We build machines for vegetable growers. We want a driverless solar robot that sows beds, lays drip tape in the same pass, and later weeds the rows, because growers can't find people to hoe.

1. 40 robots a year. A mid-priced machine: cost matters, but breakdowns in the field matter more.
2. Existing beds: wheel tracks 1,400 mm between centres, six rows 180 mm apart, two tape lines 540 mm apart and 60 mm deep.
3. Sow pelleted seed of about 3 mm, 10 to 30 mm deep, as close as 35 mm. One filling lasts 1,000 m at 50 mm spacing.
4. Carry 60 kg of seed and tape, including two 1,000 m rolls of 16 mm tape (352 mm across, 240 mm wide, 50 mm core, 12 kg).
5. Weed between rows, and between plants 300 mm apart, in crops up to 150 mm tall. Find each row again within 25 mm.
6. Soil loads: 200 N a sowing line, 188 N a weeding tool, 250 N a tape line.
7. Drive at 850 m/h, climb a 15% ramp with tools raised, and turn within an 11 m circle.
8. Keep all wheels loaded when one stands 120 mm above its neighbour across the bed. Each row follows the soil by 35 mm up and down.
9. Raise the tools 110 mm clear of the soil, in 25 s at most.
10. Sow for 18 h from stored energy at a mean draw of 500 W, and weed for 7 h. Use 51.2 V nominal, like our other machines.
11. At most 3.4 m long, 2.35 m wide, 2.2 m high and 1,000 kg without payload.
12. Dust and rain to IP54. An emergency stop at each corner. A person attends the field.
13. We have machining, welding, sheet metal, painting, printing and electrical assembly, and suppliers for castings, mouldings, gears, circuit boards and heat treatment.

## Design

**What the bed and the soil ask**

The robot must straddle the bed on 1,400 mm tracks. I plan for 900 kg plus 60 kg of payload, or 9,420 N.

- Sowing draught: 6 × 200 + 2 × 250 = 1,700 N. Rolling resistance at an assumed 10% adds 940 N, so 2,640 N in all.
- Ramp, tools raised: 940 + 0.15 × 9,420 = 2,350 N.
- The batteries sit at the rear, which puts about 56% of the weight there: 2,640 N on each rear wheel and 2,070 N on each front wheel. The full seed bin, 41 kg over the front axle, takes the latter to 2,070 + 41 × 9.81 × 0.56 / 2 = 2,180 N.

**Choices that set the layout**

| Question | Chosen | Alternative, and why it loses |
|---|---|---|
| Turning | two steered front wheels | Skid steering needs about 0.7 × 9,420 × 2.09 / 4 = 3,440 N m; the wheel drives give 2,930 N m at peak |
| Uneven ground | rear axle rocking on a centre pin | Four rigid legs must twist the frame by 120 mm or lift a wheel |
| Drive | a gear motor in each wheel | One central motor needs shafts or chains down four legs |
| Tool lift | parallel links | A single 372 mm arm tilts the tools by 33° over the 210 mm lift |
| Row float | parallel links | A single 280 mm arm tilts 7° for 35 mm; over 260 mm from gauge wheel to opener that is 32 mm of depth |
| Knife swing | air cylinders | Electric drives use less energy, but put six more motors and drives beside the soil |

**A portal under a solar roof**

Two welded sides carry a 3,080 × 2,000 mm roof with four 290 W modules. Two modules would halve the daily charge; a third pair would make the roof over 4.5 m long. Two 51.2 V, 100 Ah packs store 10.24 kWh. They sit over the rear beam, with the electrical cabinet above.

**Wheels and rear axle**

Each wheel needs 2,640 × 0.43 / 4 = 284 N m in sowing. The geared motor gives 300 N m rated and 450 N m peak at 6 rpm, or 970 m/h on an 860 mm tyre. All four corners share one leg, hub and drive.

The wheel's middle lies 8 mm outboard of the outer bearing, so its weight hardly bends the shaft. A sideways slide does: 0.7 × 2,640 N × 0.43 m = 795 N m. At the keyed 32 mm section that gives 795,000 / 2,650 = 300 MPa, so the shaft is 42CrMo4, which yields at about 650 MPa when quenched and tempered.

The axle beam is 80 × 60 × 5 mm S355. At the pin it sees 2,640 N × 0.7 m = 1,850 N m, about 88 MPa. It rocks 6° each way, so one wheel can stand 146 mm above the other.

**Steering without a tie rod**

Each front leg turns on its own kingpin, 140 mm inboard of the wheel's middle. Wheel thrust needs 300 / 0.43 × 0.14 = 98 N m, and tyre scrub about 0.7 × 2,180 × 0.05 = 76 N m. The worm gearbox, with a 20-tooth pinion on a 100-tooth sector, gives 225 N m. A peg in the sector's slot stops it at 40°.

In a sideways slide the kingpin's 40 mm journal carries 1,530 N × 0.604 m + 2,180 N × 0.14 m = 1,229 N m, or 196 MPa in S355.

**Lift, rows and tape**

Toolbar, rows and payload weigh at most 230 kg. The links multiply that by up to 2.2, so each of two actuators carries 2.5 kN of its 6 kN. A single one would carry 5 kN and hold the two arms level only through the tube between them. The 99 mm stroke takes 20 s at 5 mm/s.

Each row rides on a gauge wheel and a press wheel. Slots set the opener 10 to 30 mm deep. The 12-cell roller turns at up to 48 rpm: 9.6 seeds a second, or 28 mm apart at full speed. The tape guides bolt to the second and fifth row heads and come off for weeding.

**Weeding in the row**

The robot drives half a row aside, so the units run between the crop rows. Each knife cuts a 120 mm strip, then swings 60 mm further across the crop line. The cylinder gives 188 N × 36 mm × cos 20° = 6.4 N m, about 49 N at the blade's tip.

**Making 40 a year**

This volume suits laser cutting, folding, sawing and turning, with jigs for the holes.

| Pieces | Material | Process and what it asks |
|---|---|---|
| Frame, legs, most toolbar plates | S235 | sawn or laser cut, MAG welded; pivots reamed after welding |
| Axle, lift arms, the toolbar's two main tubes, housings, kingpins | S355 | sawn, laser cut or turned |
| Wheel shafts, pinions | 42CrMo4 | turned; journals ground, pinion teeth hobbed and hardened |
| Hubs, sectors, spacers, pins | C45 | turned or laser cut; sector teeth hobbed |
| Boxes, roof rim, motor guards | DC01 | laser cut and folded |
| Openers, knives, shares | wear steel 450 HB | laser cut; openers and knives bent, knives ground |
| Meter housings, rollers, covers | PA12 | powder printed |
| Hoppers | clear resin | printed |
| Meter clamps | ASA | injection moulded with 2° draft |
| Reel discs | HDPE | routed |

Wheels, gear motors, actuators, bearings, compressor, valves, modules, packs and control units are bought, except the circuit board that runs the rows. So are the satellite receiver and its antennas, which stand 1,964 mm apart: a 10 mm difference between them is only 0.3° of heading.

**Cables, air and stopping**

Motor cables run down the legs and cross each steering or rocking joint in a slack loop. The toolbar's harness and air hose hang in bights long enough for the full drop. Four stop buttons in series open a safety relay. It cuts drive torque, closes the wheel brakes and vents the knives.

**Assembly and service**

The frame is welded and painted first. The rear axle with its legs is pinned in, the front legs enter from below, then come wheels, boxes, compressor, lift, toolbar, reels, bench-built rows and the seed bin. The roof goes on last. A leg comes off with four M12 bolts; two dowels restore its toe. The packs slide out at the rear, once the four M10 screws under the box are undone. One knob frees each seed meter.

**Check against the brief**

| Need | Verdict |
|---|---|
| Volume, price | processes suit 40 a year; not costed, and the clamp's mould serves only 240 pieces a year; few breakdowns not shown: bearing life and fatigue at the shafts' keyways must be worked out before release |
| Bed, rows, tape | met: 1,400, 180 and 540 mm; tape 60 mm deep on level soil, but missed where it dips 35 mm, with 25 mm |
| Seed depth and spacing | met by setting: 10 to 30 mm, 28 mm apart; accuracy to be tested |
| Filling | met: 0.7 litre a hopper, about 30,000 seeds against 20,000 |
| Payload | met: 60 kg is in the lift and drive sums; two rolls and full hoppers weigh only about 28 kg, so a 37 litre bin on the front beam takes the other 32 kg of seed, about 34 litres |
| Weeding | crop height met, with 195 mm under the toolbar tube on a level bed and 160 mm where the bed rises 35 mm; the mast ends level with the tube's underside, as 20 mm more would leave only 140 mm there; one swing a second allows 270 mm spacing at full speed; cutting to be tested |
| Row finding, 25 mm | to be tested |
| Soil loads, speed, ramp | speed and ramp met on paper: 970 m/h, 2,350 × 0.43 / 4 = 253 of 300 N m; pull not shown: 284 of 300 N m rests on the assumed 10%, and softer soil, above 11.6%, needs the peak rating, so rolling resistance must be measured and stronger gear motors fitted if it is higher; 188 N missed with a knife swung out, which gives way at 6.4 N m / 0.07 m, about 90 N at mid-blade; 188 N takes 13.2 N m, 2.1 times the air and so 10.24 / (0.5 + 2.1 × 0.62) = 5.7 h of weeding: will 90 N do for the buyer there, or are larger cylinders, a larger compressor and a third pack wanted? |
| Turning circle | met: 9.7 m over the roof's corner |
| Uneven ground | met: 146 mm across; rows 40 mm down, 81 mm up |
| Tool lift | time met: 20 s; height not shown: 128 mm under the tape share leaves 18 mm for tyres to squash and sink, and if they take more the lift must rise further; the higher lift for floating guides takes 116 mm of stroke, or 23 s, to be timed under load |
| Sowing time | met at 500 W with new packs: 20 h nominal; at the full soil load the wheels alone need 2,640 N × 0.27 m/s = 710 W, which leaves 14 h at best; real draw to be tested, and above 10.24 / 18 = 0.57 kW a third pack is needed, and above 0.85 kW a fourth |
| Weeding time | 500 W plus an estimated 620 W for the compressor: 10.24 kWh / 1.12 kW = 9 h; not shown at the full soil load, where the wheels alone need (6 × 188 + 940) N × 0.27 m/s = 560 W before losses; to be tested, with more storage if the draw passes 1.46 kW |
| Size and mass | size met: 3.08 × 2.10 × 2.00 m, with 0.32 m of length left for the bumpers; 900 kg estimated, but to be weighed with bumpers, floating guides and any further packs, which add 42 kg each |
| IP54 | to be tested; compressor, lift actuators, valves, seed motors, seed sensors, antennas and solar modules still need a rating in their specifications |
| Stops | met: one on each of the frame's legs, reached from the side, 0.43 m in under the roof |

These weak spots stay open:

- A swung knife leaves a strip of about 30 mm behind it, so weeding takes a second pass from the other end: will the buyer take that?
- The tape guides follow the toolbar, not the soil. They must float on gauge wheels as the rows do; since they then hang 35 mm lower when raised, the lift must rise 35 mm more, as squashed tyres need the 18 mm to spare, and the toolbar must sit 11 mm further back, as the higher links swing it that much nearer to the steered tyres.
- In weeding the wheels run 90 mm to one side of their tracks. The buyer must say whether the beds leave room, or the rows must shift on a wider toolbar instead, as the end row would now foul its side bar.
- The crop passes between the row units through gaps of about 60 mm, so wide leaves are brushed; whether that harms them is to be tested.
- The steered tyres pass the toolbar by an estimated 12 mm. This must be measured with mud on them, and the toolbar set back if they touch.
- Empty packs need about two sunny days to refill: is a mains charger wanted?
- Nothing senses people, so the attendant is essential. Safety bumpers across both ends, low before the tyres, must also trip the safety relay; the stopping distance has to be tested.

Open points, none of them in the model that follows yet:

- The bumpers hold up its release: their depth has to follow from the stopping distance, and their arms have to clear the steered tyres and the rocking axle.
- So do the tape guides: their links and gauge wheels have to be laid out between row heads and reels, and the higher lift and the toolbar's shift come with them.
- The knives wait for the buyer's answer.

design.py (build123d, millimetres) builds the pieces and their assembly, and ends with product, the parts list, where each made piece names the folder of its shop programs. Its other words: bodies: what moves as one, the first standing still; joins: how the copies of a body hold; joints: a tree, each at 0 in the pose drawn; stops: copies that meet at the end of a range; loops: pins that close a linkage; couples: gears, screws, belts and cables; rolls: how it runs on the floor; springs: their two ends; cables: drawn only; order: each copy with the way it comes from, and how far; show: about six seconds of the product at work; along: threaded on before the wire is fixed; digs: goes into the ground; yearly: how many are made in a year; spec: the ratings, loads, sizes and flows of such a product; drives: what moves each axis; tools: tool points with their payload. Part 1 of 6:

FILE: design.py
"""Solar seeding and weeding robot. x is forward, the boxes are at the rear, -y is the near side."""

import math

from build123d import *


SIDES = (-1, 1)
NEAR, FAR = SIDES
X, Y, Z = Vector(1, 0, 0), Vector(0, 1, 0), Vector(0, 0, 1)
ON = (Align.CENTER, Align.CENTER, Align.MIN)


def sin(angle):
    return math.sin(math.radians(angle))


def cos(angle):
    return math.cos(math.radians(angle))


def ring(pcd, count, start=0):
    """Points on a pitch circle."""
    return [(pcd / 2 * cos(start + 360 * k / count), pcd / 2 * sin(start + 360 * k / count)) for k in range(count)]


def grid(dx, dy, x=0, y=0):
    """The four corners of a rectangle about (x, y)."""
    return [(x + i * dx / 2, y + j * dy / 2) for i in SIDES for j in SIDES]


CLEAR = {3: 3.4, 4: 4.5, 5: 5.5, 6: 6.6, 8: 9, 10: 11, 12: 13.5}  # clearance holes
ACCESS = {8: 15, 10: 18, 12: 20}  # holes that pass a cap screw's head, so that it clamps one wall of a tube only
RIVET_NUT = {4: (6, 10.5, 4.5), 8: (11, 17, 8)}  # hole, length, and the thread at its far end
PITCH = {3: 0.5, 4: 0.7, 5: 0.8, 6: 1, 8: 1.25, 10: 1.5, 12: 1.75, 14: 2, 24: 3}
WELD_GAP = 0.4  # of a laser-cut opening over what is welded in it

# ---- Stance
TYRE_R, TRACK = 430, 1400
REAR_X, FRONT_X = -1110, 980
WHEEL_TURN = (75, 5, 42, 20)

# ---- Portal frame; tube sections are width, height, wall
SIDE_Y, LEG_THICK, LEG_T = 440, 80, 3
SIDE_OUT = SIDE_Y + LEG_THICK / 2
RAIL, RAIL_L, RAIL_TOP = (100, 80, 3), 2400, 1487
RAIL_UNDER, RAIL_IN = RAIL_TOP - RAIL[1], SIDE_Y - RAIL[0] / 2
CROSS, CABINET_HANG_X, LIFT_HANG_X = (60, 80, 3), (-1170, -1010), 655
REAR_BEAM, REAR_BEAM_X, REAR_BEAM_TOP, BEAM_CAP_T = (200, 60, 4), -1090, 740, 4
FRONT_BEAM, FRONT_BEAM_X, FRONT_BEAM_TOP, BEAM_END_T = (160, 160, 4), 932, 780, 10
REAR_BEAM_UNDER, FRONT_BEAM_UNDER = REAR_BEAM_TOP - REAR_BEAM[1], FRONT_BEAM_TOP - FRONT_BEAM[1]
FRONT_BEAM_BACK = FRONT_BEAM_X - FRONT_BEAM[0] / 2
# Leg edges, from the middle of the foot
REAR_LEG_H, FRONT_LEG_H = RAIL_UNDER - REAR_BEAM_TOP, RAIL_UNDER - FRONT_BEAM_TOP
REAR_BACK = [(-100, 0), (-100, 395), (87, REAR_LEG_H)]
REAR_BELLY = [(100, 0), (100, 375), (418, REAR_LEG_H)]
FRONT_BACK = [(80, 0), (80, 248), (-130, 415), (-130, FRONT_LEG_H)]
FRONT_BELLY = [(-80, 0), (-80, 255), (-597, FRONT_LEG_H)]
REAR_NOTCH, REAR_PORT, REAR_EYE, FRONT_EYE, REAR_HOLE = (12, 140), (-4, 330), (7, 229), (-25, 172), ((118, 477), 26)
PORT_TUBE, EYE_TUBE, SLEEVE_L = (70, 50, 4), (45, 4), 86  # sleeves through the legs; the round ones take a shackle or strap to tow, lift and lash by
REAR_STOP, FRONT_STOP, STOP_BOX, STOP_SCREWS = (165, 535), (-310, 494), (68, 68, 53), [(-20, 27), (20, -27)]
WEB_INSET, WEB_R, WEB_SHORT = 6.5, 4, 5
CRADLE, CRADLE_L, CRADLE_Y, CRADLE_BOLT = (40, 40, 3), 135, 368, 100

# ---- Tank shelf and compressor set
SHELF, SHELF_TOP, SHELF_X, SHELF_OUT_Y = (25, 25, 2), 990, (-810, -275), -600
SHELF_IN_Y = -RAIL_IN + SHELF[0] / 2
SHELF_MID = (sum(SHELF_X) / 2, (SHELF_OUT_Y + SHELF_IN_Y) / 2)
SHELF_L, SHELF_W = SHELF_X[1] - SHELF_X[0], SHELF_IN_Y - SHELF_OUT_Y
STRUT, STRUT_RISE = (18, 5), 255
TANK_D, TANK_L, TANK_RISE, TANK_FEET_X, TANK_FOOT_T = 210, 495, 110, (-205, 165), 4
PUMP_X, PUMP_RISE, PUMP_D = 70, 185, 110

# ---- Rocking rear axle
AXLE, AXLE_L, ROCK = (80, 60, 5), 1200, 6
AXLE_PAD, BOSS_PLATE, HANGER_T = (150, 110, 12), (110, 52, 25), 12
HANGER_PAD = (216, 200, 10)  # spreads the hangers' load to the beam's side walls
AXLE_PIN_D, AXLE_BUSH, AXLE_CLIP = 30, (34, 42, 2), (28.6, 1.6, 1.5)  # the bush's outside, flange and lip; DIN 471 groove, its width, the clip
BUFFER_Y, BUFFER_D, BUFFER_H, BUFFER_STUD = 400, 40, 20, 23
HANGER_X = AXLE[0] / 2 + BOSS_PLATE[2] + AXLE_BUSH[2] + 0.5 + HANGER_T / 2

# ---- Pivots with plain bushes: one size for the lift and the hoes
PIVOT_D, BUSH_D, BUSH_FLANGE, BUSH_LIP, SHORT_BUSH, ARM_T = 20, 23, 30, 1.5, 5.5, 15
EAR_T, EAR_GAP, EAR_R = 8, 19, 26
EAR_Y, EAR_OUT = (EAR_GAP + EAR_T) / 2, EAR_GAP / 2 + EAR_T
CLIP_T, GROOVE_W, CLIP_PLAY = 1.2, 1.3, 0.8  # DIN 471
E_CLIP_D, E_CLIP_T, E_GROOVE_W = 8, 1, 1.05  # DIN 6799

# ---- Wheel leg; z runs outboard from the inner side of its face plate
LEG_FACE_Y, LEG_W, LEG_DEEP, LEG_DROP, LEG_RISE = 600, 160, 100, 90, 115
FACE_T, CHEEK_T, LEG_TOP_T = 10, 6, 15
LEG_TOP = TYRE_R + LEG_RISE
KINGPIN_Y, LEG_BOLTS = 560, (110, 60)
DOWEL, LEG_DOWELS = (10, 24), [(s * LEG_BOLTS[0] / 2, 0) for s in SIDES]  # they set the wheel's toe
AXLE_Z = LEG_TOP + AXLE_PAD[2] + AXLE[1] / 2
GUARD_T, GUARD_H, GUARD_SKIRT, GUARD_END, GUARD_LAP, GROMMET_D = 2, 110, 75, -328, 32, 32
GUARD_SLOTS = [(0, -200, 22, 180), *((s * y, z, 6, length) for s in SIDES for y, z, length in ((25, -242, 115), (40, -157, 97)))]  # y, z, width, length
GUARD_SCREWS = [(y, GUARD_LAP / 2 - LEG_DEEP) for y in (-30, 30)]
GEARBOX_PCD, GEARBOX_PILOT, MOTOR_W, MOTOR_GLAND_Y = 150, 90, 80, 49
GEARBOX_Z, MOTOR_Z, BRAKE_Z, ENCODER_Z, MOTOR_PLUG_Z = -160, -255, -287, -312, -271

# ---- Taper roller bearings 30208 and seals 50 x 80 x 8, for hubs and kingpins
BEARING_D, BEARING_OD, BEARING_T, CUP_T, SEAL_D, SEAL_T = 40, 80, 19.75, 16, 50, 8
JOURNAL, SLIDING_JOURNAL, CUP_SEAT, CUP_STOP = 40.02, 39.98, 79.98, 69  # m6 under the first cone, g6 under the one that is adjusted, N7
CONE_W = 18
WASHER, NUT_D = (56, 25, 5), 24
INNER_CONE, OUTER_CONE = 22, 92
HOUSING_END, HOUSING_D, HOUSING_FLANGE, HOUSING_SPIGOT = 105, 104, (180, 12), 110
SPIGOT_SHORT = 1  # the spigot ends inside the face plate, so that flange and gearbox clamp the plate
HUB_FACE, HUB_FLANGE, HUB_PILOT, WHEEL_PCD, WHEEL_BOLT_PITCH = 128, (186, 14), 110, 150, 1.5
HUB_NUT_Z, STUB_D, STUB_END = 142, 32, -54
KEY, KEY_DEPTH, KEY_Z = (10, 8, 45), 5, (-26, 117)  # DIN 6885
SHAFT_END = HUB_NUT_Z + WASHER[2] + 31
HUB_NOSE, CAP_D, CAP_T, CAP_DOME, CAP_SCREWS, CAP_THREAD = HUB_NUT_Z + 4, 104, 6, 52, ring(84, 6, 30), 13
# Turned profiles: diameter, z, chamfer
HUB_HOUSING = [(GEARBOX_PILOT, SPIGOT_SHORT, 0.5), (HOUSING_SPIGOT, SPIGOT_SHORT, 1), (HOUSING_SPIGOT, FACE_T), (HOUSING_FLANGE[0], FACE_T, 1), (HOUSING_FLANGE[0], FACE_T + HOUSING_FLANGE[1], 1),
               (HOUSING_D, FACE_T + HOUSING_FLANGE[1], 2), (HOUSING_D, HOUSING_END, 1.5), (CUP_SEAT, HOUSING_END, 1), (CUP_SEAT, OUTER_CONE - BEARING_T), (CUP_STOP, OUTER_CONE - BEARING_T),
               (CUP_STOP, INNER_CONE + BEARING_T), (CUP_SEAT, INNER_CONE + BEARING_T), (CUP_SEAT, 6, 1), (GEARBOX_PILOT, 6)]
WHEEL_SHAFT = [(0, STUB_END), (STUB_D - 0.03, STUB_END, 1), (STUB_D - 0.03, 8), (SEAL_D, 8, 1), (SEAL_D, INNER_CONE, 0.5), (JOURNAL, INNER_CONE), (JOURNAL, INNER_CONE + CONE_W),
               (SLIDING_JOURNAL, INNER_CONE + CONE_W), (SLIDING_JOURNAL, OUTER_CONE - 2, 1), (STUB_D - 0.03, OUTER_CONE - 2), (STUB_D - 0.03, HUB_NUT_Z - 1, 0.5), (19.6, HUB_NUT_Z - 1), (19.6, HUB_NUT_Z + 5),
               (NUT_D, HUB_NUT_Z + 5, 2), (NUT_D, SHAFT_END, 2), (0, SHAFT_END)]
HUB = [(STUB_D, OUTER_CONE, 0.5), (SEAL_D, OUTER_CONE, 1), (SEAL_D, HOUSING_END + 2), (70, HOUSING_END + 2, 1), (70, HUB_FACE - HUB_FLANGE[1], 2), (HUB_FLANGE[0], HUB_FACE - HUB_FLANGE[1], 1), (HUB_FLANGE[0], HUB_FACE, 1),
       (HUB_PILOT, HUB_FACE), (HUB_PILOT, HUB_NOSE, 1.5), (62, HUB_NOSE, 1), (62, HUB_NUT_Z), (STUB_D, HUB_NUT_Z, 0.5)]
BEARING_SPACER = [(BEARING_D + 0.2, INNER_CONE + CONE_W, 0.5), (SEAL_D, INNER_CONE + CONE_W, 0.5), (SEAL_D, OUTER_CONE - CONE_W, 0.5), (BEARING_D + 0.2, OUTER_CONE - CONE_W, 0.5)]
HUB_CAP = [(60, HUB_NOSE), (CAP_D, HUB_NOSE, 0.5), (CAP_D, HUB_NOSE + CAP_T, 1), (CAP_DOME, HUB_NOSE + CAP_T), (CAP_DOME, SHAFT_END + 5, 2), (0, SHAFT_END + 5), (0, SHAFT_END + 2), (45, SHAFT_END + 2), (45, HUB_NOSE + 2), (60, HUB_NOSE + 2)]

# ---- Wheel, a stock size; middle lines of the sheet as radius, z
WHEEL_Z = TRACK / 2 - LEG_FACE_Y
RIM_T, RIM_R, WELL_R, VALVE_Z, VALVE_D = 3, 3, 281.5, 7, 8
SEAT_D, SEAT_TAPER, SEAT_Z = 614.4, 5, (22, 43)  # 24 inch farm rim, ISO 4251-3
SEAT = [((SEAT_D - RIM_T) / 2 - (SEAT_Z[1] - RIM_T / 2 - z) * sin(SEAT_TAPER), z) for z in SEAT_Z]
RIM_LINE = [(WELL_R + RIM_T / 2, 0), (WELL_R + RIM_T / 2, 17), *SEAT, (326, SEAT_Z[1]), (331, 51)]
DISC_T, DISC_R, BOLT_SEAT = 4, 60, 20
DISC_LINE = [(0, HUB_FACE + DISC_T / 2), (108, HUB_FACE + DISC_T / 2), (160, HUB_FACE + 17), (WELL_R + 5, WHEEL_Z + 9)]
WINDOW_IN, WINDOW_R, WINDOWS, LUGS = 210, 277, 4, 16

# ---- Steering; z runs up from the top of the wheel leg
STEER, MODULE, PINION_TEETH, SECTOR_TEETH, BACKLASH = 40, 3, 20, 100, 0.2
SECTOR_T, SECTOR_GAPS, MESH_ANGLE = 12, 29, 54
GEAR_CENTRES = MODULE * (PINION_TEETH + SECTOR_TEETH) / 2
PINION_AT = (GEAR_CENTRES * cos(MESH_ANGLE), -GEAR_CENTRES * sin(MESH_ANGLE))  # forward, inboard of the kingpin
LUG_T, LUG_R, LOW_LUG, HIGH_LUG = 12, 70, FRONT_BEAM_UNDER - LEG_TOP, 213
KING_D, KING_FLANGE, KING_PCD, KING_FOOT, KING_TOP = 96, (136, 12), 116, 45, 229
LOW_CONE, HIGH_CONE = 59, 175
KINGPIN_END = HIGH_CONE + WASHER[2] + 34
# The pockets centre magnet and sensor, whose zero is taught on the stops. The magnet is magnetised across its diameter, and stands proud of the steel.
MAGNET_POCKET, SENSOR_POCKET = (10.2, 0.8), (36.2, 1.5)
MAGNET_Z, SENSOR_Z = KINGPIN_END - MAGNET_POCKET[1], SENSOR_POCKET[1] - 2
PEG_D, PEG_R, PEG_PLAY = 25, 110, 0.5  # the steering's stop, in a slot of the sector
PEG_AT = (PEG_R * cos(MESH_ANGLE), -PEG_R * sin(MESH_ANGLE))
WORM_BOX_H, WORM_BOLTS, WORM_PILOT, WORM_OFFSET, PINION_D = 92, 60, 70, 50, 25
WORM_Z = LOW_LUG + LUG_T + WORM_BOX_H / 2
WORM_TOP = WORM_Z + WORM_BOX_H / 2 + 4
PINION_KEY, PINION_KEY_DEPTH = (8, 7, 50), 4
PINION_TIP = MODULE * (PINION_TEETH + 2)
SHROUD_R, SHROUD_T, SHROUD_Z, SHROUD_MOUTH, SHROUD_LIP, SHROUD_SCREWS = 38, 3, (-5, 21), -28, -55, ring(96, 4, -45)[:2]
KINGPIN_HOUSING = [(CUP_SEAT, KING_FOOT, 1), (KING_D, KING_FOOT, 1), (KING_D, LOW_LUG - KING_FLANGE[1]), (KING_FLANGE[0], LOW_LUG - KING_FLANGE[1], 1), (KING_FLANGE[0], LOW_LUG, 1), (KING_D, LOW_LUG), (KING_D, KING_TOP, 1.5),
                   (CUP_SEAT, KING_TOP, 1), (CUP_SEAT, HIGH_CONE - BEARING_T), (CUP_STOP, HIGH_CONE - BEARING_T), (CUP_STOP, LOW_CONE + BEARING_T), (CUP_SEAT, LOW_CONE + BEARING_T)]
KINGPIN = [(0, 2), (SEAL_D, 2, 1), (SEAL_D, LOW_CONE, 1), (JOURNAL, LOW_CONE), (JOURNAL, LOW_CONE + CONE_W), (SLIDING_JOURNAL, LOW_CONE + CONE_W), (SLIDING_JOURNAL, HIGH_CONE - 2, 1), (19.6, HIGH_CONE - 2),
           (19.6, HIGH_CONE + 5), (NUT_D, HIGH_CONE + 5, 2), (NUT_D, KINGPIN_END, 2), (MAGNET_POCKET[0], KINGPIN_END), (MAGNET_POCKET[0], MAGNET_Z), (0, MAGNET_Z)]
KINGPIN_CAP = [(6, SENSOR_Z), (SENSOR_POCKET[0], SENSOR_Z), (SENSOR_POCKET[0], -2), (74, -2), (74, -12), (CUP_SEAT + 0.08, -12, 1), (CUP_SEAT + 0.08, 0), (KING_D, 0), (KING_D, 5, 2),
               (6, 5)]  # the sensor's cable leaves by the middle
PINION = [(0, -2), (PINION_TIP, -2, 0.5), (PINION_TIP, SECTOR_T + 3, 0.5), (34, SECTOR_T + 3, 1.5), (34, 2 * WORM_Z - WORM_TOP, 0.5), (PINION_D - 0.03, 2 * WORM_Z - WORM_TOP), (PINION_D - 0.03, WORM_TOP), (23.9, WORM_TOP),
          (23.9, WORM_TOP + GROOVE_W), (PINION_D - 0.03, WORM_TOP + GROOVE_W), (PINION_D - 0.03, WORM_TOP + 5, 1), (0, WORM_TOP + 5)]

# ---- Roof
ROOF_L, ROOF_W, ROOF_TOP, ROOF_RIM, ROOF_T, ROOF_LIPS = 3080, 2000, 1575, 90, 2, (40, 30)
PURLIN, PURLIN_X, PURLIN_L = (50, 50, 3), (-1130, -290, 290, 1130), 1990
PANEL, PANEL_GAP, PANEL_BOLT_IN = (1500, 965, 35), 10, 17
PANEL_X, PANEL_Y, PANEL_Z = (PANEL[0] + PANEL_GAP) / 2, (PANEL[1] + PANEL_GAP) / 2, RAIL_TOP + PURLIN[1]
PANEL_BOLT_Y = [s * (PANEL_Y + k * (PANEL[1] / 2 - PANEL_BOLT_IN)) for s in SIDES for k in SIDES]
RIM_SCREW_Y, PURLIN_PILOT = ROOF_W / 2 - 19, 4.1
DOME_AT, DOME_POST_H, DOME_D, WHIP_AT, WHIP_H = (80, 982), 66, 136, (-900, -968), 420
ANTENNA_THREAD = (15.875, 2.309)  # 5/8 inch, 11 threads to the inch
DOME_POST = [(10, 0), (20, 0, 0.5), (20, DOME_POST_H, 0.5), (12.5, DOME_POST_H), (12.5, DOME_POST_H + 4), (ANTENNA_THREAD[0], DOME_POST_H + 4, 1.5), (ANTENNA_THREAD[0], DOME_POST_H + 17, 1.5), (0, DOME_POST_H + 17), (0, 20), (8, 20), (8, 1.5), (10, 1.5)]

# ---- Cabinet; its pieces have their origin under the middle of the opening
CAB_X, CAB_DEEP, CAB_W, CAB_Z, CAB_T = -1304, 349, 780, 1110, 1.5
CAB_H = RAIL_UNDER - CAB_Z
CAB_BOLT_Y, CAB_BORDER, MULLION = 330, (31, 25), 44
OPENING = (CAB_W / 2 - CAB_BORDER[0] - MULLION / 2, CAB_H - 2 * CAB_BORDER[1])
OPENING_Y, COLLAR, COLLAR_OUT, COLLAR_R, GASKET = (MULLION + OPENING[0]) / 2, (2, 10), 3, 9, (12, 10)  # each collar sinks 3 into its door's foam
DOOR_FACE, DOOR_DEEP, DOOR_GAP, SHEET_R = -20, 15.6, 2, 2
CAB_HINGE_Z, LOCK_AT = (98, 250), (-44, 169)
SWITCH_AT, SWITCH_D, SWITCH_BODY = (76, 245), 22, (48, 60)  # in the near wall
HINGE_OPEN, HINGE_OFF, HINGE_SCREW, HINGE_PITCH, HINGE_T, SHEET_PILOT = 105, (6, 9), (36, 22), 24, 4, 3.7
PLATE_X, PLATE_W, PLATE_Z, PLATE_T = 325, 740, (22, 274), 4
GLAND_D, GLAND_BORE = 25, 17
POWER_GLANDS = [(45, 45), (45, 105)]
FLOOR_GLANDS = [(174, y) for y in (-260, -200, -140, 200, 260)]
TOP_GLANDS = [(225, y) for y in (-310, -250, -190, -130, -70, 130, 190, 250, 310)]
# Units on the mounting plate: y, z, then width, height, depth
DRIVE_AT, DRIVE_BOX = [(y, 150) for y in (60, 125, 190)], (55, 150, 110)
LIFT_DRIVER_AT, LIFT_DRIVER_BOX = (255, 150), (45, 120, 80)
CONVERTER_AT, CONVERTER_BOX = (322, 150), (63, 170, 115)
COMPUTER_AT, COMPUTER_BOX = (-275, 208), (150, 100, 60)
CONTACTOR_AT, CONTACTOR_BOX = (-52, 80), (50, 60, 70)
TAB = 7
DIN_AT, DIN_L, DIN_SCREWS = (-222, 80), 270, (-128, 128)
BOARD_AT, BOARD, SPACER_H = (-115, 208), (130, 100, 1.6), 10
BOARD_HOLES, BOARD_HOLE_D = [(x, y) for x in (-60, 0, 60) for y in (-45, 45)], 3.2
SUPPLY_PLUG, BUS_PLUG, HARNESS_PLUG = (-45, -36), (45, -36), (0, 32)  # on the board
CHARGER_AT, CHARGER_BOX, RECEIVER_AT, RECEIVER_BOX = (85, 255), (110, 180, 70), (75, -270), (80, 110, 40)

# ---- Battery box; origin under the middle of the opening
BOX_X, BOX_L, BOX_W, BOX_H, BOX_T = -1396, 560, 786, 293, 2
LID_FACE, LID_DEEP, LID_GAP, BOX_GASKET_T = -7.5, 22, 1.5, 8
BOX_HINGE_Y, LATCH_AT, LATCH_OPEN, LATCH_REACH, LATCH_SCREWS, LATCH_T = (-315, -105, 105, 315), (96, 240), 60, 88, (18, 32), 3
BOX_BOLT_X = [REAR_BEAM_X + s * (REAR_BEAM[0] / 2 + CRADLE_BOLT) - BOX_X for s in SIDES]
PACK, PACK_Y, PACK_SKID, POLE_Y, POLE_Z, POLE_H = (450, 330, 215), 215, (24, 12), 60, 150, 12  # the packs slide in on skids, with their poles toward the door
PACK_X = sum(BOX_BOLT_X) / 2
ISOLATOR_X, ISOLATOR_BOX = 75, (50, 110, 70)  # lengthwise, between the packs

# ---- Seed bin, on the front beam and clear of the top link's ears; origin under the middle of its floor
BIN, BIN_X, BIN_BOLTS = (200, 480, 400), 1010, grid(50, 360, 962)
BIN_LAP, BIN_SCREW = 30, 15  # the lid's lip, and how far its screws lie below the rim

# ---- Lift
LIFT_PIVOT, LIFT_ANGLE, LIFT_Y = (811, 684), 18.5, 300
# The arms' ends turn up, so that the links swing about the level and the toolbar stays behind the steered tyres
LIFT_L, LIFT_TILT, ARM_KNEE, TOP_LINK_RISE = 372, 4.5, 330, 150
LIFT_DOWN, LIFT_UP = 150, 60
ARM_W, TOP_LINK_W, ARM_EYE, TIE, TIE_AT = 60, 44, (170, 50), (40, 40, 3), 85
HITCH = (LIFT_PIVOT[0] - LIFT_L * cos(LIFT_TILT), LIFT_PIVOT[1] + LIFT_L * sin(LIFT_TILT))
ARM_HITCH = (-LIFT_L * cos(LIFT_ANGLE + LIFT_TILT), LIFT_L * sin(LIFT_ANGLE + LIFT_TILT))
RAM_TOP, RAM_PIN_D, RAM_HOLE, RAM_SHUT = (LIFT_HANG_X, 1350), 12, 12.3, 470


def arm_eye(angle):
    """Where the actuator's pin stands when the lift arms slope down by this angle."""
    return LIFT_PIVOT[0] - ARM_EYE[0] * cos(angle) - ARM_EYE[1] * sin(angle), LIFT_PIVOT[1] - ARM_EYE[0] * sin(angle) + ARM_EYE[1] * cos(angle)


RAM_EYE = arm_eye(LIFT_ANGLE)
RAM_L = math.dist(RAM_TOP, RAM_EYE)
RAM_RANGE = [round(math.dist(RAM_TOP, arm_eye(LIFT_ANGLE + LIFT_TILT + math.degrees(math.asin(drop / LIFT_L - sin(LIFT_TILT))))) - RAM_L) for drop in (-LIFT_UP, LIFT_DOWN)]

# ---- Toolbar
BAR, BAR_X, BAR_Z, BAR_END_Y, BAR_END_T = (50, 50, 3), 470, 370, 572, 8
LIGHT_BAR, UPPER_BAR_Z, UPPER_BAR_L, BAR_POSTS_Y = (40, 40, 4), 490, 1220, (-LIFT_Y - 40, LIFT_Y + 40)
UPPER_BAR_TOP = UPPER_BAR_Z + LIGHT_BAR[1] / 2
HITCH_W, MAST_W = 80, 110  # the ears and the mast take in the bars
SIDE_BAR, SIDE_BAR_X, STUB_TUBE, STUB_TUBE_Z, STUB_GUSSET = (40, 60, 3), 10, (35, 3, 52), 388, (30, 60, 6)
SIDE_BAR_Y, SIDE_BAR_L = BAR_END_Y - SIDE_BAR[0] / 2, BAR_X - BAR[0] / 2 - SIDE_BAR_X
REEL_X, REEL_BAR_L = 205, 1200
REEL_BAR_Z = BAR_Z + SIDE_BAR[1] + LIGHT_BAR[1] / 2
REEL_BAR_TOP = REEL_BAR_Z + LIGHT_BAR[1] / 2
VALVES_Y, VALVES_SCREWS, VALVE_PITCH, JUNCTION_Y, JUNCTION_SCREWS, BLOCK_H = 170, 170, 24, -150, 150, 20
DUMP_VALVE, DUMP_SCREWS = (40, 44, 56), 30
DUMP_Y = VALVES_Y - VALVES_SCREWS / 2 - 8 - DUMP_VALVE[1] / 2
BLOCK_SCREW_Y = [y + s * gap / 2 for y, gap in ((VALVES_Y, VALVES_SCREWS), (DUMP_Y, DUMP_SCREWS), (JUNCTION_Y, JUNCTION_SCREWS)) for s in SIDES]

# ---- Reels
REEL_Z, REEL_Y, REEL_D, REEL_T, ROLL_D, ROLL_W = (765, 910), 285, 430, 10, 352, 240
STAR_R, STAR_DEEP, STAR_CORNER = (185, 80), 1.5, 4
POST_Y, POST, POST_COLLAR, POST_NECK, POST_HEAD_D = (90, SIDE_BAR_Y), (38, 3), 4, 74, 32
SPINDLE_D, SPINDLE_JOURNAL, SPINDLE_HOLE, CRADLE_RISE = 25, 15.8, 16, 30  # the spindle drops into slots that open to the rear, and the brake screws keep it there
SPINDLE_Y, SPINDLE_HALF = sum(POST_Y) / 2, (POST_Y[1] - POST_Y[0] - POST_HEAD_D) / 2 - 0.5
REEL_HUB_D, REEL_FLANGE_T, REEL_SCREW_Z, DISC_SCREWS, PLASTIC_PILOT = 50.4, 8, 20, ring(64, 3, 30), 2.8
HUB_NOSE_L, HUB_KNURL, DISC_BORE = 62, (-26, -10), REEL_HUB_D + 0.2  # the cone finds the roll's core and the knurl grips it
POST_PLUG = POST[0] - 2 * POST[1] - 0.2
SPINDLE = [(0, -SPINDLE_HALF - 34), (SPINDLE_JOURNAL, -SPINDLE_HALF - 34, 1), (SPINDLE_JOURNAL, -SPINDLE_HALF), (SPINDLE_D, -SPINDLE_HALF, 0.5),
           (SPINDLE_D, SPINDLE_HALF, 0.5), (SPINDLE_JOURNAL, SPINDLE_HALF), (SPINDLE_JOURNAL, SPINDLE_HALF + 34, 1), (0, SPINDLE_HALF + 34)]
REEL_HUB = [(25.3, -HUB_NOSE_L), (27, -HUB_NOSE_L), (REEL_HUB_D, HUB_KNURL[0]), (REEL_HUB_D, 0), (78, 0, 0.5), (78, REEL_FLANGE_T, 1), (45, REEL_FLANGE_T, 2), (45, 28, 1.5), (25.3, 28, 0.5)]
POST_FOOT = [(12, 0), (POST[0], 0, 0.5), (POST[0], POST_COLLAR), (POST_PLUG, POST_COLLAR), (POST_PLUG, 26, 1), (12, 26)]
POST_HEAD = [(0, -POST_NECK - 15), (POST_PLUG, -POST_NECK - 15, 1), (POST_PLUG, -POST_NECK), (POST[0], -POST_NECK), (POST[0], POST_COLLAR - POST_NECK), (POST_HEAD_D, 22 - POST_NECK), (POST_HEAD_D, 24, 1.5), (0, 24)]

# ---- Row unit; origin on the soil, in the middle of the row
ROWS, ROW_PITCH = 6, 180
ROW_Y = [(k - (ROWS - 1) / 2) * ROW_PITCH for k in range(ROWS)]
HEAD_T, CHEEK_SHEET, HEAD_HALF, HEAD_Z, HEAD_FACE = 6, 6, 40, (215, 415), BAR_X - BAR[0] / 2
CLAMP_BOLTS, CLAMP_PLATE = 60, (40, 86, 8)
LINK_BAR, LINK_L, LINK_HALF, LINK_R, LINK_ENDS = (22, 4), 280, 45.5, 8, (14, 24)
LINK_DOWN, LINK_UP, LINK_RISE, ROW_PIN_D, ROW_HOLE = 13, 12, 55, 10, 10.2
HEAD_PIVOTS = [(390, 315 + k * LINK_RISE) for k in (0, 1)]
UNIT_PIVOTS = [(x - LINK_L * cos(LINK_DOWN), z - LINK_L * sin(LINK_DOWN)) for x, z in HEAD_PIVOTS]
STOP_REACH = (LINK_BAR[0] + ROW_PIN_D) / 2  # one bar stops the upper link going down and the lower link going up
STOP_BACK = (LINK_RISE - STOP_REACH / cos(LINK_DOWN) - STOP_REACH / cos(LINK_UP)) / (sin(LINK_DOWN) / cos(LINK_DOWN) + sin(LINK_UP) / cos(LINK_UP))
STOP_AT = (HEAD_PIVOTS[0][0] - STOP_BACK, HEAD_PIVOTS[0][1] + (STOP_BACK * sin(LINK_UP) + STOP_REACH) / cos(LINK_UP))
LINK_WEB, LINK_WEB_T, LINK_BUSH = (25, 270), 3, (12, 18, 0.9)  # the web makes the upper link stiff sideways; the bush's outside, flange and lip
# Two rows carry a guide, in line with a reel, that buries the tape 60 deep, below the hoes; it is unbolted for hoeing
GUIDE, GUIDE_ROWS, GUIDE_TOP, GUIDE_DROP, GUIDE_R, GUIDE_TAIL = (32, 2), (1, 4), 445, 275, 80, 20
GUIDE_BRACKET, GUIDE_BOLTS_Y, GUIDE_SLOT, SHARE_T = (66, 70, 8), (-24, 24), (250, 270), 6
GUIDE_X = HEAD_FACE - HEAD_T - GUIDE_BRACKET[2] - GUIDE[0] / 2
UNIT_HALF, UNIT_T, UNIT_TOP = 50, 3, 262
UNIT_IN = UNIT_HALF - UNIT_T
ROW_AXLES, ROW_WHEEL_D, ROW_WHEEL_W = [(-385, 195), (228, 195)], 170, 60
DECK_X, DECK_TOP, DECK_T = (-290, 85), 256, 8
OPENER_T, KEEL_W, KEEL_Z, OPENER_BOLTS, OPENER_SLOT = 2, 26, (95, 183), [(x, 215) for x in (-155, -191)], (200, 220)  # the slots set the sowing depth, 10 to 30
OPENER_R, NOSE_X, NOSE_L, TAIL_X, TAIL_GAP, CHEEK_Z, TAIL_Z = 4, -32, 26, (-215, -280), 36, 126, (104, 122)
NOSE_TIP = NOSE_X + OPENER_R + OPENER_T - (OPENER_R + OPENER_T / 2) * math.hypot(1, 2 * NOSE_L / KEEL_W)
SHARE_RAKE, SHARE_L = 30, 50
SCRAPER, SCRAPER_AT = (16, 3), (-472, 232)
SPRING_Y, SPRING_D, SPRING_WIRE, SPOOL_D = 60, 18, 3, 8
SPRING_L = math.dist(HEAD_PIVOTS[0], UNIT_PIVOTS[1]) + SPOOL_D + SPRING_WIRE
# The seed meter; z runs across the row from the face of its gear motor
METER_AT, METER_Y, METER_W, METER_HALF, METER_TOP, METER_WALL = (-69, 312), -6, 25, 39, 33, 4
ROLLER_D, ROLLER_W, CELLS, THROAT, SPOUT_D, SPOUT_L, EYE_DROP = 56, 20, 12, (-12, 20), 20, 150, 110
METER_MID = METER_WALL + 0.5 + ROLLER_W / 2
SEED_Y = METER_Y + METER_MID
METER_FOOT, METER_TAIL_T = DECK_TOP - METER_AT[1], 6
METER_SCREWS, MOTOR_SCREWS = [(-30, 14), (30, 14)], [(-15, -35), (15, -35)]
KNOB_AT, CLAMP_X, CLAMP_W, CLAMP_H = (-180, METER_Y + METER_W / 2), (-285, -112), 84, 30
CLAMP_WALL, CLAMP_DRAFT = 3, 2
HOPPER, HOPPER_BACK, HOPPER_KNEE, HOPPER_TOP, HOPPER_T = (128, 88), 47, 98, 142, 2.5
BARB_L, BARB_OUT, BARB_DROP = 40, 1, 7
# The hoe swings on an upright stem behind the gauge wheel. For hoeing the robot drives half a row aside: the units run between the
# crop rows, and each cylinder swings its knife across the row on its left between two plants
STEM_X, STEM_Z, STEM_FLAT, STEM_FLAT_TOP, KNIFE_BOSS, BOSS_Z = 64, (127, 268), 4, 195, (32, 5), (201, 258.5)
LEVER_L, LEVER_T, LEVER_Z, KNIFE_STROKE = 36, 10, BOSS_Z[1] + BUSH_LIP, 25
LEVER_SWING = math.degrees(math.asin(KNIFE_STROKE / 2 / LEVER_L))  # to each side
CYLINDER_L, CYLINDER_Y, CYLINDER_POST_D = 150, 38, 16  # between its pins, which are shoulder screws to ISO 7379
SHOULDER_SCREW_D = 8  # shoulder diameter, h8
SHOULDER_SCREW_L = 16  # shoulder length, +0.25 / 0
SHOULDER_SCREW_M = 6  # thread, major diameter
SHOULDER_SCREW_PITCH = 1  # thread pitch
SHOULDER_SCREW_B = 11  # thread length below the shoulder, neck included
SHOULDER_SCREW_NECK = 4.58  # neck diameter between thread and shoulder
SHOULDER_SCREW_NECKW = 2.6  # neck length, without thread
SHOULDER_SCREW_RELIEF = 2  # grinding relief under the head, where the shoulder doesn't guide
SHOULDER_SCREW_HEAD = 13  # head diameter
SHOULDER_SCREW_K = 5.5  # head height
SHOULDER_SCREW_HEX = 4  # hexagon socket, across flats
SHOULDER_SCREW_SOCKET = 3.3  # socket depth
CYLINDER_Z, LEVER_PIN = LEVER_Z + LEVER_T + SHOULDER_SCREW_L / 2, (STEM_X - LEVER_L * sin(LEVER_SWING), LEVER_L * cos(LEVER_SWING))
CYLINDER_PIN = (LEVER_PIN[0] - math.sqrt(CYLINDER_L ** 2 - (CYLINDER_Y - LEVER_PIN[1]) ** 2), CYLINDER_Y)
KNIFE_W, KNIFE_T, KNIFE_R, KNIFE_Z, KNIFE_BEVEL = 30, 3, 9, 95, 20
KNIFE_SCREWS, KNIFE_SLOT = (135, 151), (115, 166)  # the slot sets the knife from 30 deep to 5 clear of the soil
KNIFE_EDGES, KNIFE_BACK = [((-12, KNIFE_W / 2), (-114, 60)), ((-26, -60), (-12, -KNIFE_W / 2))], [(-118, 44), (-34, 8), (-38, -56)]  # from the stem's axis


# ================================================================ Sketches and features that pieces share
def outline(points):
    """A polygon; a third number rounds that corner."""
    with BuildSketch() as sketch:
        Polygon(*[p[:2] for p in points], align=None)
        for p in points:
            if len(p) > 2:
                fillet(sketch.vertices().sort_by_distance((*p[:2], 0))[0], p[2])
    face = sketch.face()
    return face if face.normal_at().Z > 0 else -face


def beside(line, gap):
    """A polyline moved to its left."""
    ways = [(Vector(*b) - Vector(*a)).normalized() for a, b in zip(line, line[1:])]
    lefts = [Z.cross(w) for w in ways]
    return [tuple(Vector(*p) + (a + b) * (gap / (1 + a.dot(b))))[:2] for p, a, b in zip(line, lefts[:1] + lefts, lefts + lefts[-1:])]


def band(line, t, r):
    """The section of sheet that is bent along a middle line, with r inside each bend."""
    turns = [0, *((Vector(*b) - Vector(*a)).cross(Vector(*c) - Vector(*b)).Z for a, b, c in zip(line, line[1:], line[2:])), 0]
    left, right = ([(*p, r if turn * s > 0 else r + t) if turn else p for p, turn in zip(beside(line, s * t / 2), turns)] for s in (1, -1))
    return outline(left + right[::-1])


def chamfered(profile):
    """A turned profile as radius, z, with its chamfers written out."""
    points, out = [Vector(p[0] / 2, p[1]) for p in profile], []
    for k, p in enumerate(points):
        near = (points[k - 1], points[(k + 1) % len(points)])
        out += [p + (q - p).normalized() * profile[k][2] for q in near] if len(profile[k]) > 2 else [p]
    return [(p.X, p.Y) for p in out]


def turned(profile):
    return Plane.XZ * outline(chamfered(profile))


def box_section(w, h, wall):
    with BuildSketch() as sketch:
        RectangleRounded(w, h, 2 * wall)
        RectangleRounded(w - 2 * wall, h - 2 * wall, wall, mode=Mode.SUBTRACT)
    return sketch.sketch


def block(x, y, z, mode=Mode.ADD):
    """A box between limits."""
    with Locations((sum(x) / 2, sum(y) / 2, sum(z) / 2)):
        return Box(abs(x[1] - x[0]), abs(y[1] - y[0]), abs(z[1] - z[0]), mode=mode)


def rounds(points, d, z, plane=Plane.XY, mode=Mode.ADD):
    """Cylinders on a plane, between two heights."""
    with Locations(*[plane.location * Pos(*p, min(z)) for p in points]):
        return Cylinder(d / 2, abs(z[1] - z[0]), align=ON, mode=mode)


def holes(points, d, z=(-200, 200), plane=Plane.XY):
    return rounds(points, d, z, plane, Mode.SUBTRACT)


ACROSS = Plane(origin=(0, 0, 0), x_dir=(0, 0, 1), z_dir=(0, 1, 0))  # points are z, x; heights are y
O = [(0, 0)]


def through_wall(points, d, wall):
    """Screw holes in a tube's upper (1) or lower (-1) wall, and access to them through the other."""
    holes(points, CLEAR[d], (0, 200 * wall), ACROSS)
    holes(points, ACCESS[d], (0, -200 * wall), ACROSS)


def tooth_gap(teeth):
    """One gap between involute teeth, about +x."""
    pitch_r = MODULE * teeth / 2
    base, root, out = pitch_r * cos(20), pitch_r - 1.25 * MODULE, pitch_r + 1.2 * MODULE
    involute = lambda r: math.tan(a := math.acos(min(base / r, 1))) - a
    half = lambda r: (math.pi * MODULE / 2 + BACKLASH) / (2 * pitch_r) + involute(r) - involute(pitch_r)
    spot = lambda r, s: (r * math.cos(half(r)), s * r * math.sin(half(r)))
    start = max(base, root)
    with BuildSketch() as sketch:
        with BuildLine():
            for s in SIDES:
                Spline(*[spot(start + (out - start) * (k / 5) ** 1.5, s) for k in range(6)])
                if start > root:
                    Line(spot(root, s), spot(start, s))
            ThreePointArc(spot(root, -1), (root, 0), spot(root, 1))
            Line(spot(out, -1), spot(out, 1))
        make_face()
    return sketch.sketch


def keyseat(key, depth, d, z):
    """A closed keyway on the +x side of a shaft."""
    with BuildSketch(Plane.YZ.offset(d / 2 - depth)) as sketch:
        with Locations((0, z)):
            SlotOverall(key[2], key[0], rotation=90)
    return sketch.sketch


def pin_profile(d, grip, head, groove, width, tip):
    """A headed pin that hangs from z = 0, with the groove for its clip."""
    end = -grip - CLIP_PLAY
    return [(0, end - width - tip), (d, end - width - tip, 0.8), (d, end - width), (groove, end - width), (groove, end), (d, end), (d, 0), *head, (0, head[-1][1])]


def spool(top):
    """A pin's head with a groove for a spring's hook."""
    return [(14, 0), (14, 3), (11.5, 3), (11.5, top - 2), (SPOOL_D, top - 2), (SPOOL_D, top + 2), (11.5, top + 2), (11.5, top + 5, 0.8)]


AXLE_PIN = pin_profile(AXLE_PIN_D - 0.05, 2 * HANGER_X + HANGER_T, [(38, 0), (38, 10, 1.5)], *AXLE_CLIP[:2], 5)
LIFT_PIN = pin_profile(PIVOT_D - 0.05, 2 * EAR_OUT, [(28, 0), (28, 5, 1)], 19, GROOVE_W, 4)
RAM_PIN = pin_profile(RAM_PIN_D, 2 * EAR_OUT, [(18, 0), (18, 4, 1)], E_CLIP_D, E_GROOVE_W, 3)
HEAD_PIN = pin_profile(ROW_PIN_D - 0.05, 2 * LINK_HALF, spool(SPRING_Y - LINK_HALF), E_CLIP_D, E_GROOVE_W, 3)
UNIT_PIN = pin_profile(ROW_PIN_D - 0.05, 2 * UNIT_HALF, spool(SPRING_Y - UNIT_HALF), E_CLIP_D, E_GROOVE_W, 3)
STEM_GROOVE = BOSS_Z[0] - BUSH_LIP - CLIP_PLAY
KNIFE_STEM = [(0, STEM_Z[0]), (PIVOT_D - 0.05, STEM_Z[0], 1), (PIVOT_D - 0.05, STEM_GROOVE - GROOVE_W), (19, STEM_GROOVE - GROOVE_W), (19, STEM_GROOVE), (PIVOT_D - 0.05, STEM_GROOVE), (PIVOT_D - 0.05, STEM_Z[1], 1), (0, STEM_Z[1])]


# ================================================================ Portal frame. Tubes lie along z, most plates about z = 0.
def make_top_rail():
    with BuildPart() as p:
        extrude(box_section(*RAIL), RAIL_L / 2, both=True)
        through_wall([(x, 0) for x in PURLIN_X], 8, 1)
    return p.part


def make_cross_tube():
    with BuildPart() as p:
        extrude(box_section(*CROSS), RAIL_IN, both=True)
        through_wall([(s * CAB_BOLT_Y, 0) for s in SIDES], 10, -1)
    return p.part


def make_rear_beam():
    with BuildPart() as p:
        extrude(box_section(*REAR_BEAM), SIDE_OUT, both=True)
        holes([(s * BUFFER_Y, REAR_X - REAR_BEAM_X) for s in SIDES], RIVET_NUT[8][0], (-REAR_BEAM[1], 0), ACROSS)
        holes([(200, 80)], 6, (-REAR_BEAM[1], 0), ACROSS)  # vent and drain
    return p.part


def make_rear_beam_cap():
    with BuildPart() as p:
        with BuildSketch():
            RectangleRounded(REAR_BEAM[0] - 2, REAR_BEAM[1] - 2, 7)
        extrude(amount=BEAM_CAP_T / 2, both=True)
    return p.part


def make_front_beam():
    with BuildPart() as p:
        extrude(box_section(*FRONT_BEAM), SIDE_OUT, both=True)
        holes(O, 8, (-FRONT_BEAM[1], 0), ACROSS)  # vent and drain
        holes([(y, x - FRONT_BEAM_X) for x, y in BIN_BOLTS], RIVET_NUT[8][0], (0, FRONT_BEAM[1]), ACROSS)
    return p.part


def make_front_beam_end():
    with BuildPart() as p:
        with BuildSketch():
            RectangleRounded(*FRONT_BEAM[:2], 4)
        extrude(amount=BEAM_END_T / 2, both=True)
    return p.part


def rear_leg_plate(foot):
    """A plate of a rear leg, with the openings for its sleeves."""
    with BuildSketch() as sketch:
        add(outline(foot + REAR_BACK[1:] + REAR_BELLY[::-1]))
        with Locations(REAR_PORT):
            RectangleRounded(PORT_TUBE[0] + WELD_GAP, PORT_TUBE[1] + WELD_GAP, 2 * PORT_TUBE[2], mode=Mode.SUBTRACT)
        with Locations(REAR_EYE):
            Circle((EYE_TUBE[0] + WELD_GAP) / 2, mode=Mode.SUBTRACT)
    return sketch.sketch


def make_rear_leg_inner_plate():
    with BuildPart() as p:
        extrude(rear_leg_plate(REAR_BACK[:1]), LEG_T / 2, both=True)
    return p.part


def make_rear_leg_outer_plate():
    with BuildPart() as p:
        extrude(rear_leg_plate([(REAR_NOTCH[0], 0), (*REAR_NOTCH, 5), (REAR_BACK[0][0], REAR_NOTCH[1])]), LEG_T / 2, both=True)
        holes([REAR_HOLE[0]], REAR_HOLE[1])
        holes([(REAR_STOP[0] + x, REAR_STOP[1] + y) for x, y in STOP_SCREWS], RIVET_NUT[4][0])
    return p.part


def make_front_leg_inner_plate():
    with BuildPart() as p:
        extrude(outline(FRONT_BELLY + FRONT_BACK[::-1]), LEG_T / 2, both=True)
        holes([FRONT_EYE], EYE_TUBE[0] + WELD_GAP)
    return p.part


def make_front_leg_outer_plate():
    with BuildPart() as p:
        extrude(outline(FRONT_BELLY + FRONT_BACK[::-1]), LEG_T / 2, both=True)
        holes([FRONT_EYE], EYE_TUBE[0] + WELD_GAP)
        holes([(FRONT_STOP[0] + x, FRONT_STOP[1] + y) for x, y in STOP_SCREWS], RIVET_NUT[4][0])
    return p.part


def leg_web(edge, side, foot=0):
    """A bent strip between a leg's two plates, set in from one of their edges."""
    line = beside(edge, side * WEB_INSET)
    (xa, ya), (xb, yb) = line[-2:]
    top = edge[-1][1] - WEB_SHORT
    with BuildPart() as p:
        extrude(band([(line[0][0], foot + WEB_SHORT), *line[1:-1], (xa + (xb - xa) * (top - ya) / (yb - ya), top)], LEG_T, WEB_R), LEG_THICK / 2 - LEG_T, both=True)
    return p.part


def make_rear_leg_back_web():
    return leg_web(REAR_BACK, -1, REAR_NOTCH[1])


def make_rear_leg_belly_web():
    return leg_web(REAR_BELLY, 1)


def make_front_leg_back_web():
    return leg_web(FRONT_BACK, 1)


def make_front_leg_belly_web():
    return leg_web(FRONT_BELLY, -1)


def make_lashing_eye():
    with BuildPart() as p:
        rounds(O, EYE_TUBE[0], (0, SLEEVE_L))
        holes(O, EYE_TUBE[0] - 2 * EYE_TUBE[1])
    return p.part


def make_leg_port():
    with BuildPart() as p:
        extrude(box_section(*PORT_TUBE), SLEEVE_L)
    return p.part


def make_cradle_tube():
    with BuildPart() as p:
        extrude(box_section(*CRADLE), CRADLE_L)
        through_wall([(CRADLE_BOLT, 0)], 10, 1)
    return p.part


def make_hanger_pad():
    with BuildPart() as p:
        with BuildSketch():
            RectangleRounded(*HANGER_PAD[:2], 15)
        extrude(amount=-HANGER_PAD[2])
    return p.part


def make_axle_hanger():
    top = REAR_BEAM_UNDER - HANGER_PAD[2] - AXLE_Z
    with BuildPart() as p:
        extrude(outline([(-75, top), (-45, -45, 20), (45, -45, 20), (75, top)]), HANGER_T / 2, both=True)
        holes(O, AXLE_PIN_D)
    return p.part


def lug_outline(nose):
    """A plate round the kingpin: x forward, y outboard."""
    root = SIDE_OUT + BEAM_END_T - KINGPIN_Y
    with BuildSketch() as sketch:
        Circle(LUG_R)
        add(outline([(-LUG_R, 0), (-LUG_R, root), (FRONT_BEAM_X + FRONT_BEAM[0] / 2 - FRONT_X, root), *nose]))
        Circle(KING_D / 2 + 0.25, mode=Mode.SUBTRACT)
    return sketch.sketch


def make_upper_kingpin_lug():
    with BuildPart() as p:
        extrude(lug_outline([(LUG_R, -45), (LUG_R, 0)]), LUG_T / 2, both=True)
    return p.part


def make_lower_kingpin_lug():
    beam = FRONT_BEAM_X + FRONT_BEAM[0] / 2 - FRONT_X
    with BuildPart() as p:
        extrude(lug_outline([(beam, -205), (165, -205, 15), (165, -90, 30), (LUG_R * cos(40), LUG_R * sin(40))]), LUG_T / 2, both=True)
        holes(ring(KING_PCD, 4, 45), 10)
        holes([PINION_AT], WORM_PILOT + 0.3)
        holes([PEG_AT], PEG_D + WELD_GAP)
        holes(grid(WORM_BOLTS, WORM_BOLTS, *PINION_AT), CLEAR[8])
        holes(SHROUD_SCREWS, 5, plane=Plane(Pos(*PINION_AT) * Rot(0, 0, -MESH_ANGLE)))
    return p.part


def make_steering_stop():
    with BuildPart() as p:
        rounds(O, PEG_D, (1, LOW_LUG + LUG_T - 2))
    return p.part


def ear(root, d=PIVOT_D, r=EAR_R):
    """A plate with a round end about its pin hole."""
    with BuildSketch() as sketch:
        Circle(r)
        add(outline(root))
        Circle(d / 2, mode=Mode.SUBTRACT)
    return sketch.sketch


def make_lift_ear():
    reach = FRONT_BEAM_BACK - LIFT_PIVOT[0]
    with BuildPart() as p:
        extrude(ear([(-EAR_R * sin(25), EAR_R * cos(25)), (-EAR_R * sin(25), -EAR_R * cos(25)), (reach, -48), (reach, 48)]), EAR_T / 2, both=True)
    return p.part


def make_top_link_ear():
    reach, shelf = FRONT_BEAM_BACK - LIFT_PIVOT[0], FRONT_BEAM_TOP - LIFT_PIVOT[1] - TOP_LINK_RISE
    with BuildPart() as p:
        extrude(ear([(EAR_R * sin(35), EAR_R * cos(35)), (-EAR_R * cos(35), -EAR_R * sin(35)), (reach - 10, shelf - 60), (reach, shelf - 60), (reach, shelf), (reach + 50, shelf), (reach + 50, shelf + 6)]), EAR_T / 2, both=True)
    return p.part


def make_actuator_ear():
    with BuildPart() as p:
        extrude(ear([(-18, 0), (18, 0), (24, RAIL_UNDER - RAM_TOP[1]), (-24, RAIL_UNDER - RAM_TOP[1])], RAM_HOLE, 18), EAR_T / 2, both=True)
    return p.part


def make_shelf_hanger():
    with BuildPart() as p:
        extrude(box_section(*SHELF), RAIL_TOP - 15 - SHELF_TOP)
    return p.part

def make_shelf_rail():
    with BuildPart() as p:
        extrude(box_section(*SHELF), (SHELF_L + SHELF[0]) / 2, both=True)
        through_wall([(x, 0) for x in TANK_FEET_X], 8, 1)
    return p.part


def make_shelf_end():
    with BuildPart() as p:
        extrude(box_section(*SHELF), (SHELF_W - SHELF[0]) / 2, both=True)
        holes(O, 4, (-SHELF[1], 0), ACROSS)  # vent
    return p.part


def make_shelf_strut():
    with BuildPart() as p:
        Box(*STRUT, math.hypot(SHELF_W, STRUT_RISE) + 10)
    return p.part


# ================================================================ Rear axle
def make_axle_beam():
    with BuildPart() as p:
        extrude(box_section(*AXLE), AXLE_L / 2, both=True)
        holes(O, AXLE_PIN_D + 2, plane=Plane.YZ)
    return p.part


def make_axle_boss():
    with BuildPart() as p:
        with BuildSketch():
            RectangleRounded(*BOSS_PLATE[:2], 12)
        extrude(amount=BOSS_PLATE[2] / 2, both=True)
        holes(O, AXLE_BUSH[0])
    return p.part


def make_axle_pad():
    with BuildPart() as p:
        with BuildSketch():
            RectangleRounded(*AXLE_PAD[:2], 10)
        extrude(amount=AXLE_PAD[2])
        holes(grid(*LEG_BOLTS), CLEAR[12])
        holes(LEG_DOWELS, DOWEL[0] + 0.05)
    return p.part


def make_axle_pin():
    with BuildPart() as p:
        revolve(turned(AXLE_PIN))
    return p.part


# ================================================================ Wheel leg, hub and wheel: z outboard along the wheel's axis, y up
def make_leg_face_plate():
    top = LEG_RISE - LEG_TOP_T
    with BuildPart() as p:
        extrude(outline([(-LEG_W / 2, top), (-LEG_W / 2, -LEG_DROP, 15), (LEG_W / 2, -LEG_DROP, 15), (LEG_W / 2, top)]), FACE_T)
        holes(O, HOUSING_SPIGOT + 0.4)
        holes(ring(GEARBOX_PCD, 4, 45), CLEAR[12])
    return p.part


def make_leg_cheek():
    top = LEG_RISE - LEG_TOP_T
    with BuildPart() as p:
        extrude(Plane.YZ * outline([(top, 0), (15 - LEG_DROP, 0), (-GUARD_H / 2, -LEG_DEEP, 10), (top, -LEG_DEEP)]), CHEEK_T / 2, both=True)
        holes(GUARD_SCREWS, 6, plane=Plane.YZ)
    return p.part


def make_leg_top_plate():
    with BuildPart() as p:
        with BuildSketch():
            with Locations((0, (LEG_DEEP - FACE_T) / 2 - LEG_FACE_Y + KINGPIN_Y)):
                RectangleRounded(LEG_W, LEG_DEEP + FACE_T, 3)
        extrude(amount=-LEG_TOP_T)
        holes(grid(*LEG_BOLTS), 12)
        holes(LEG_DOWELS, DOWEL[0])
    return p.part
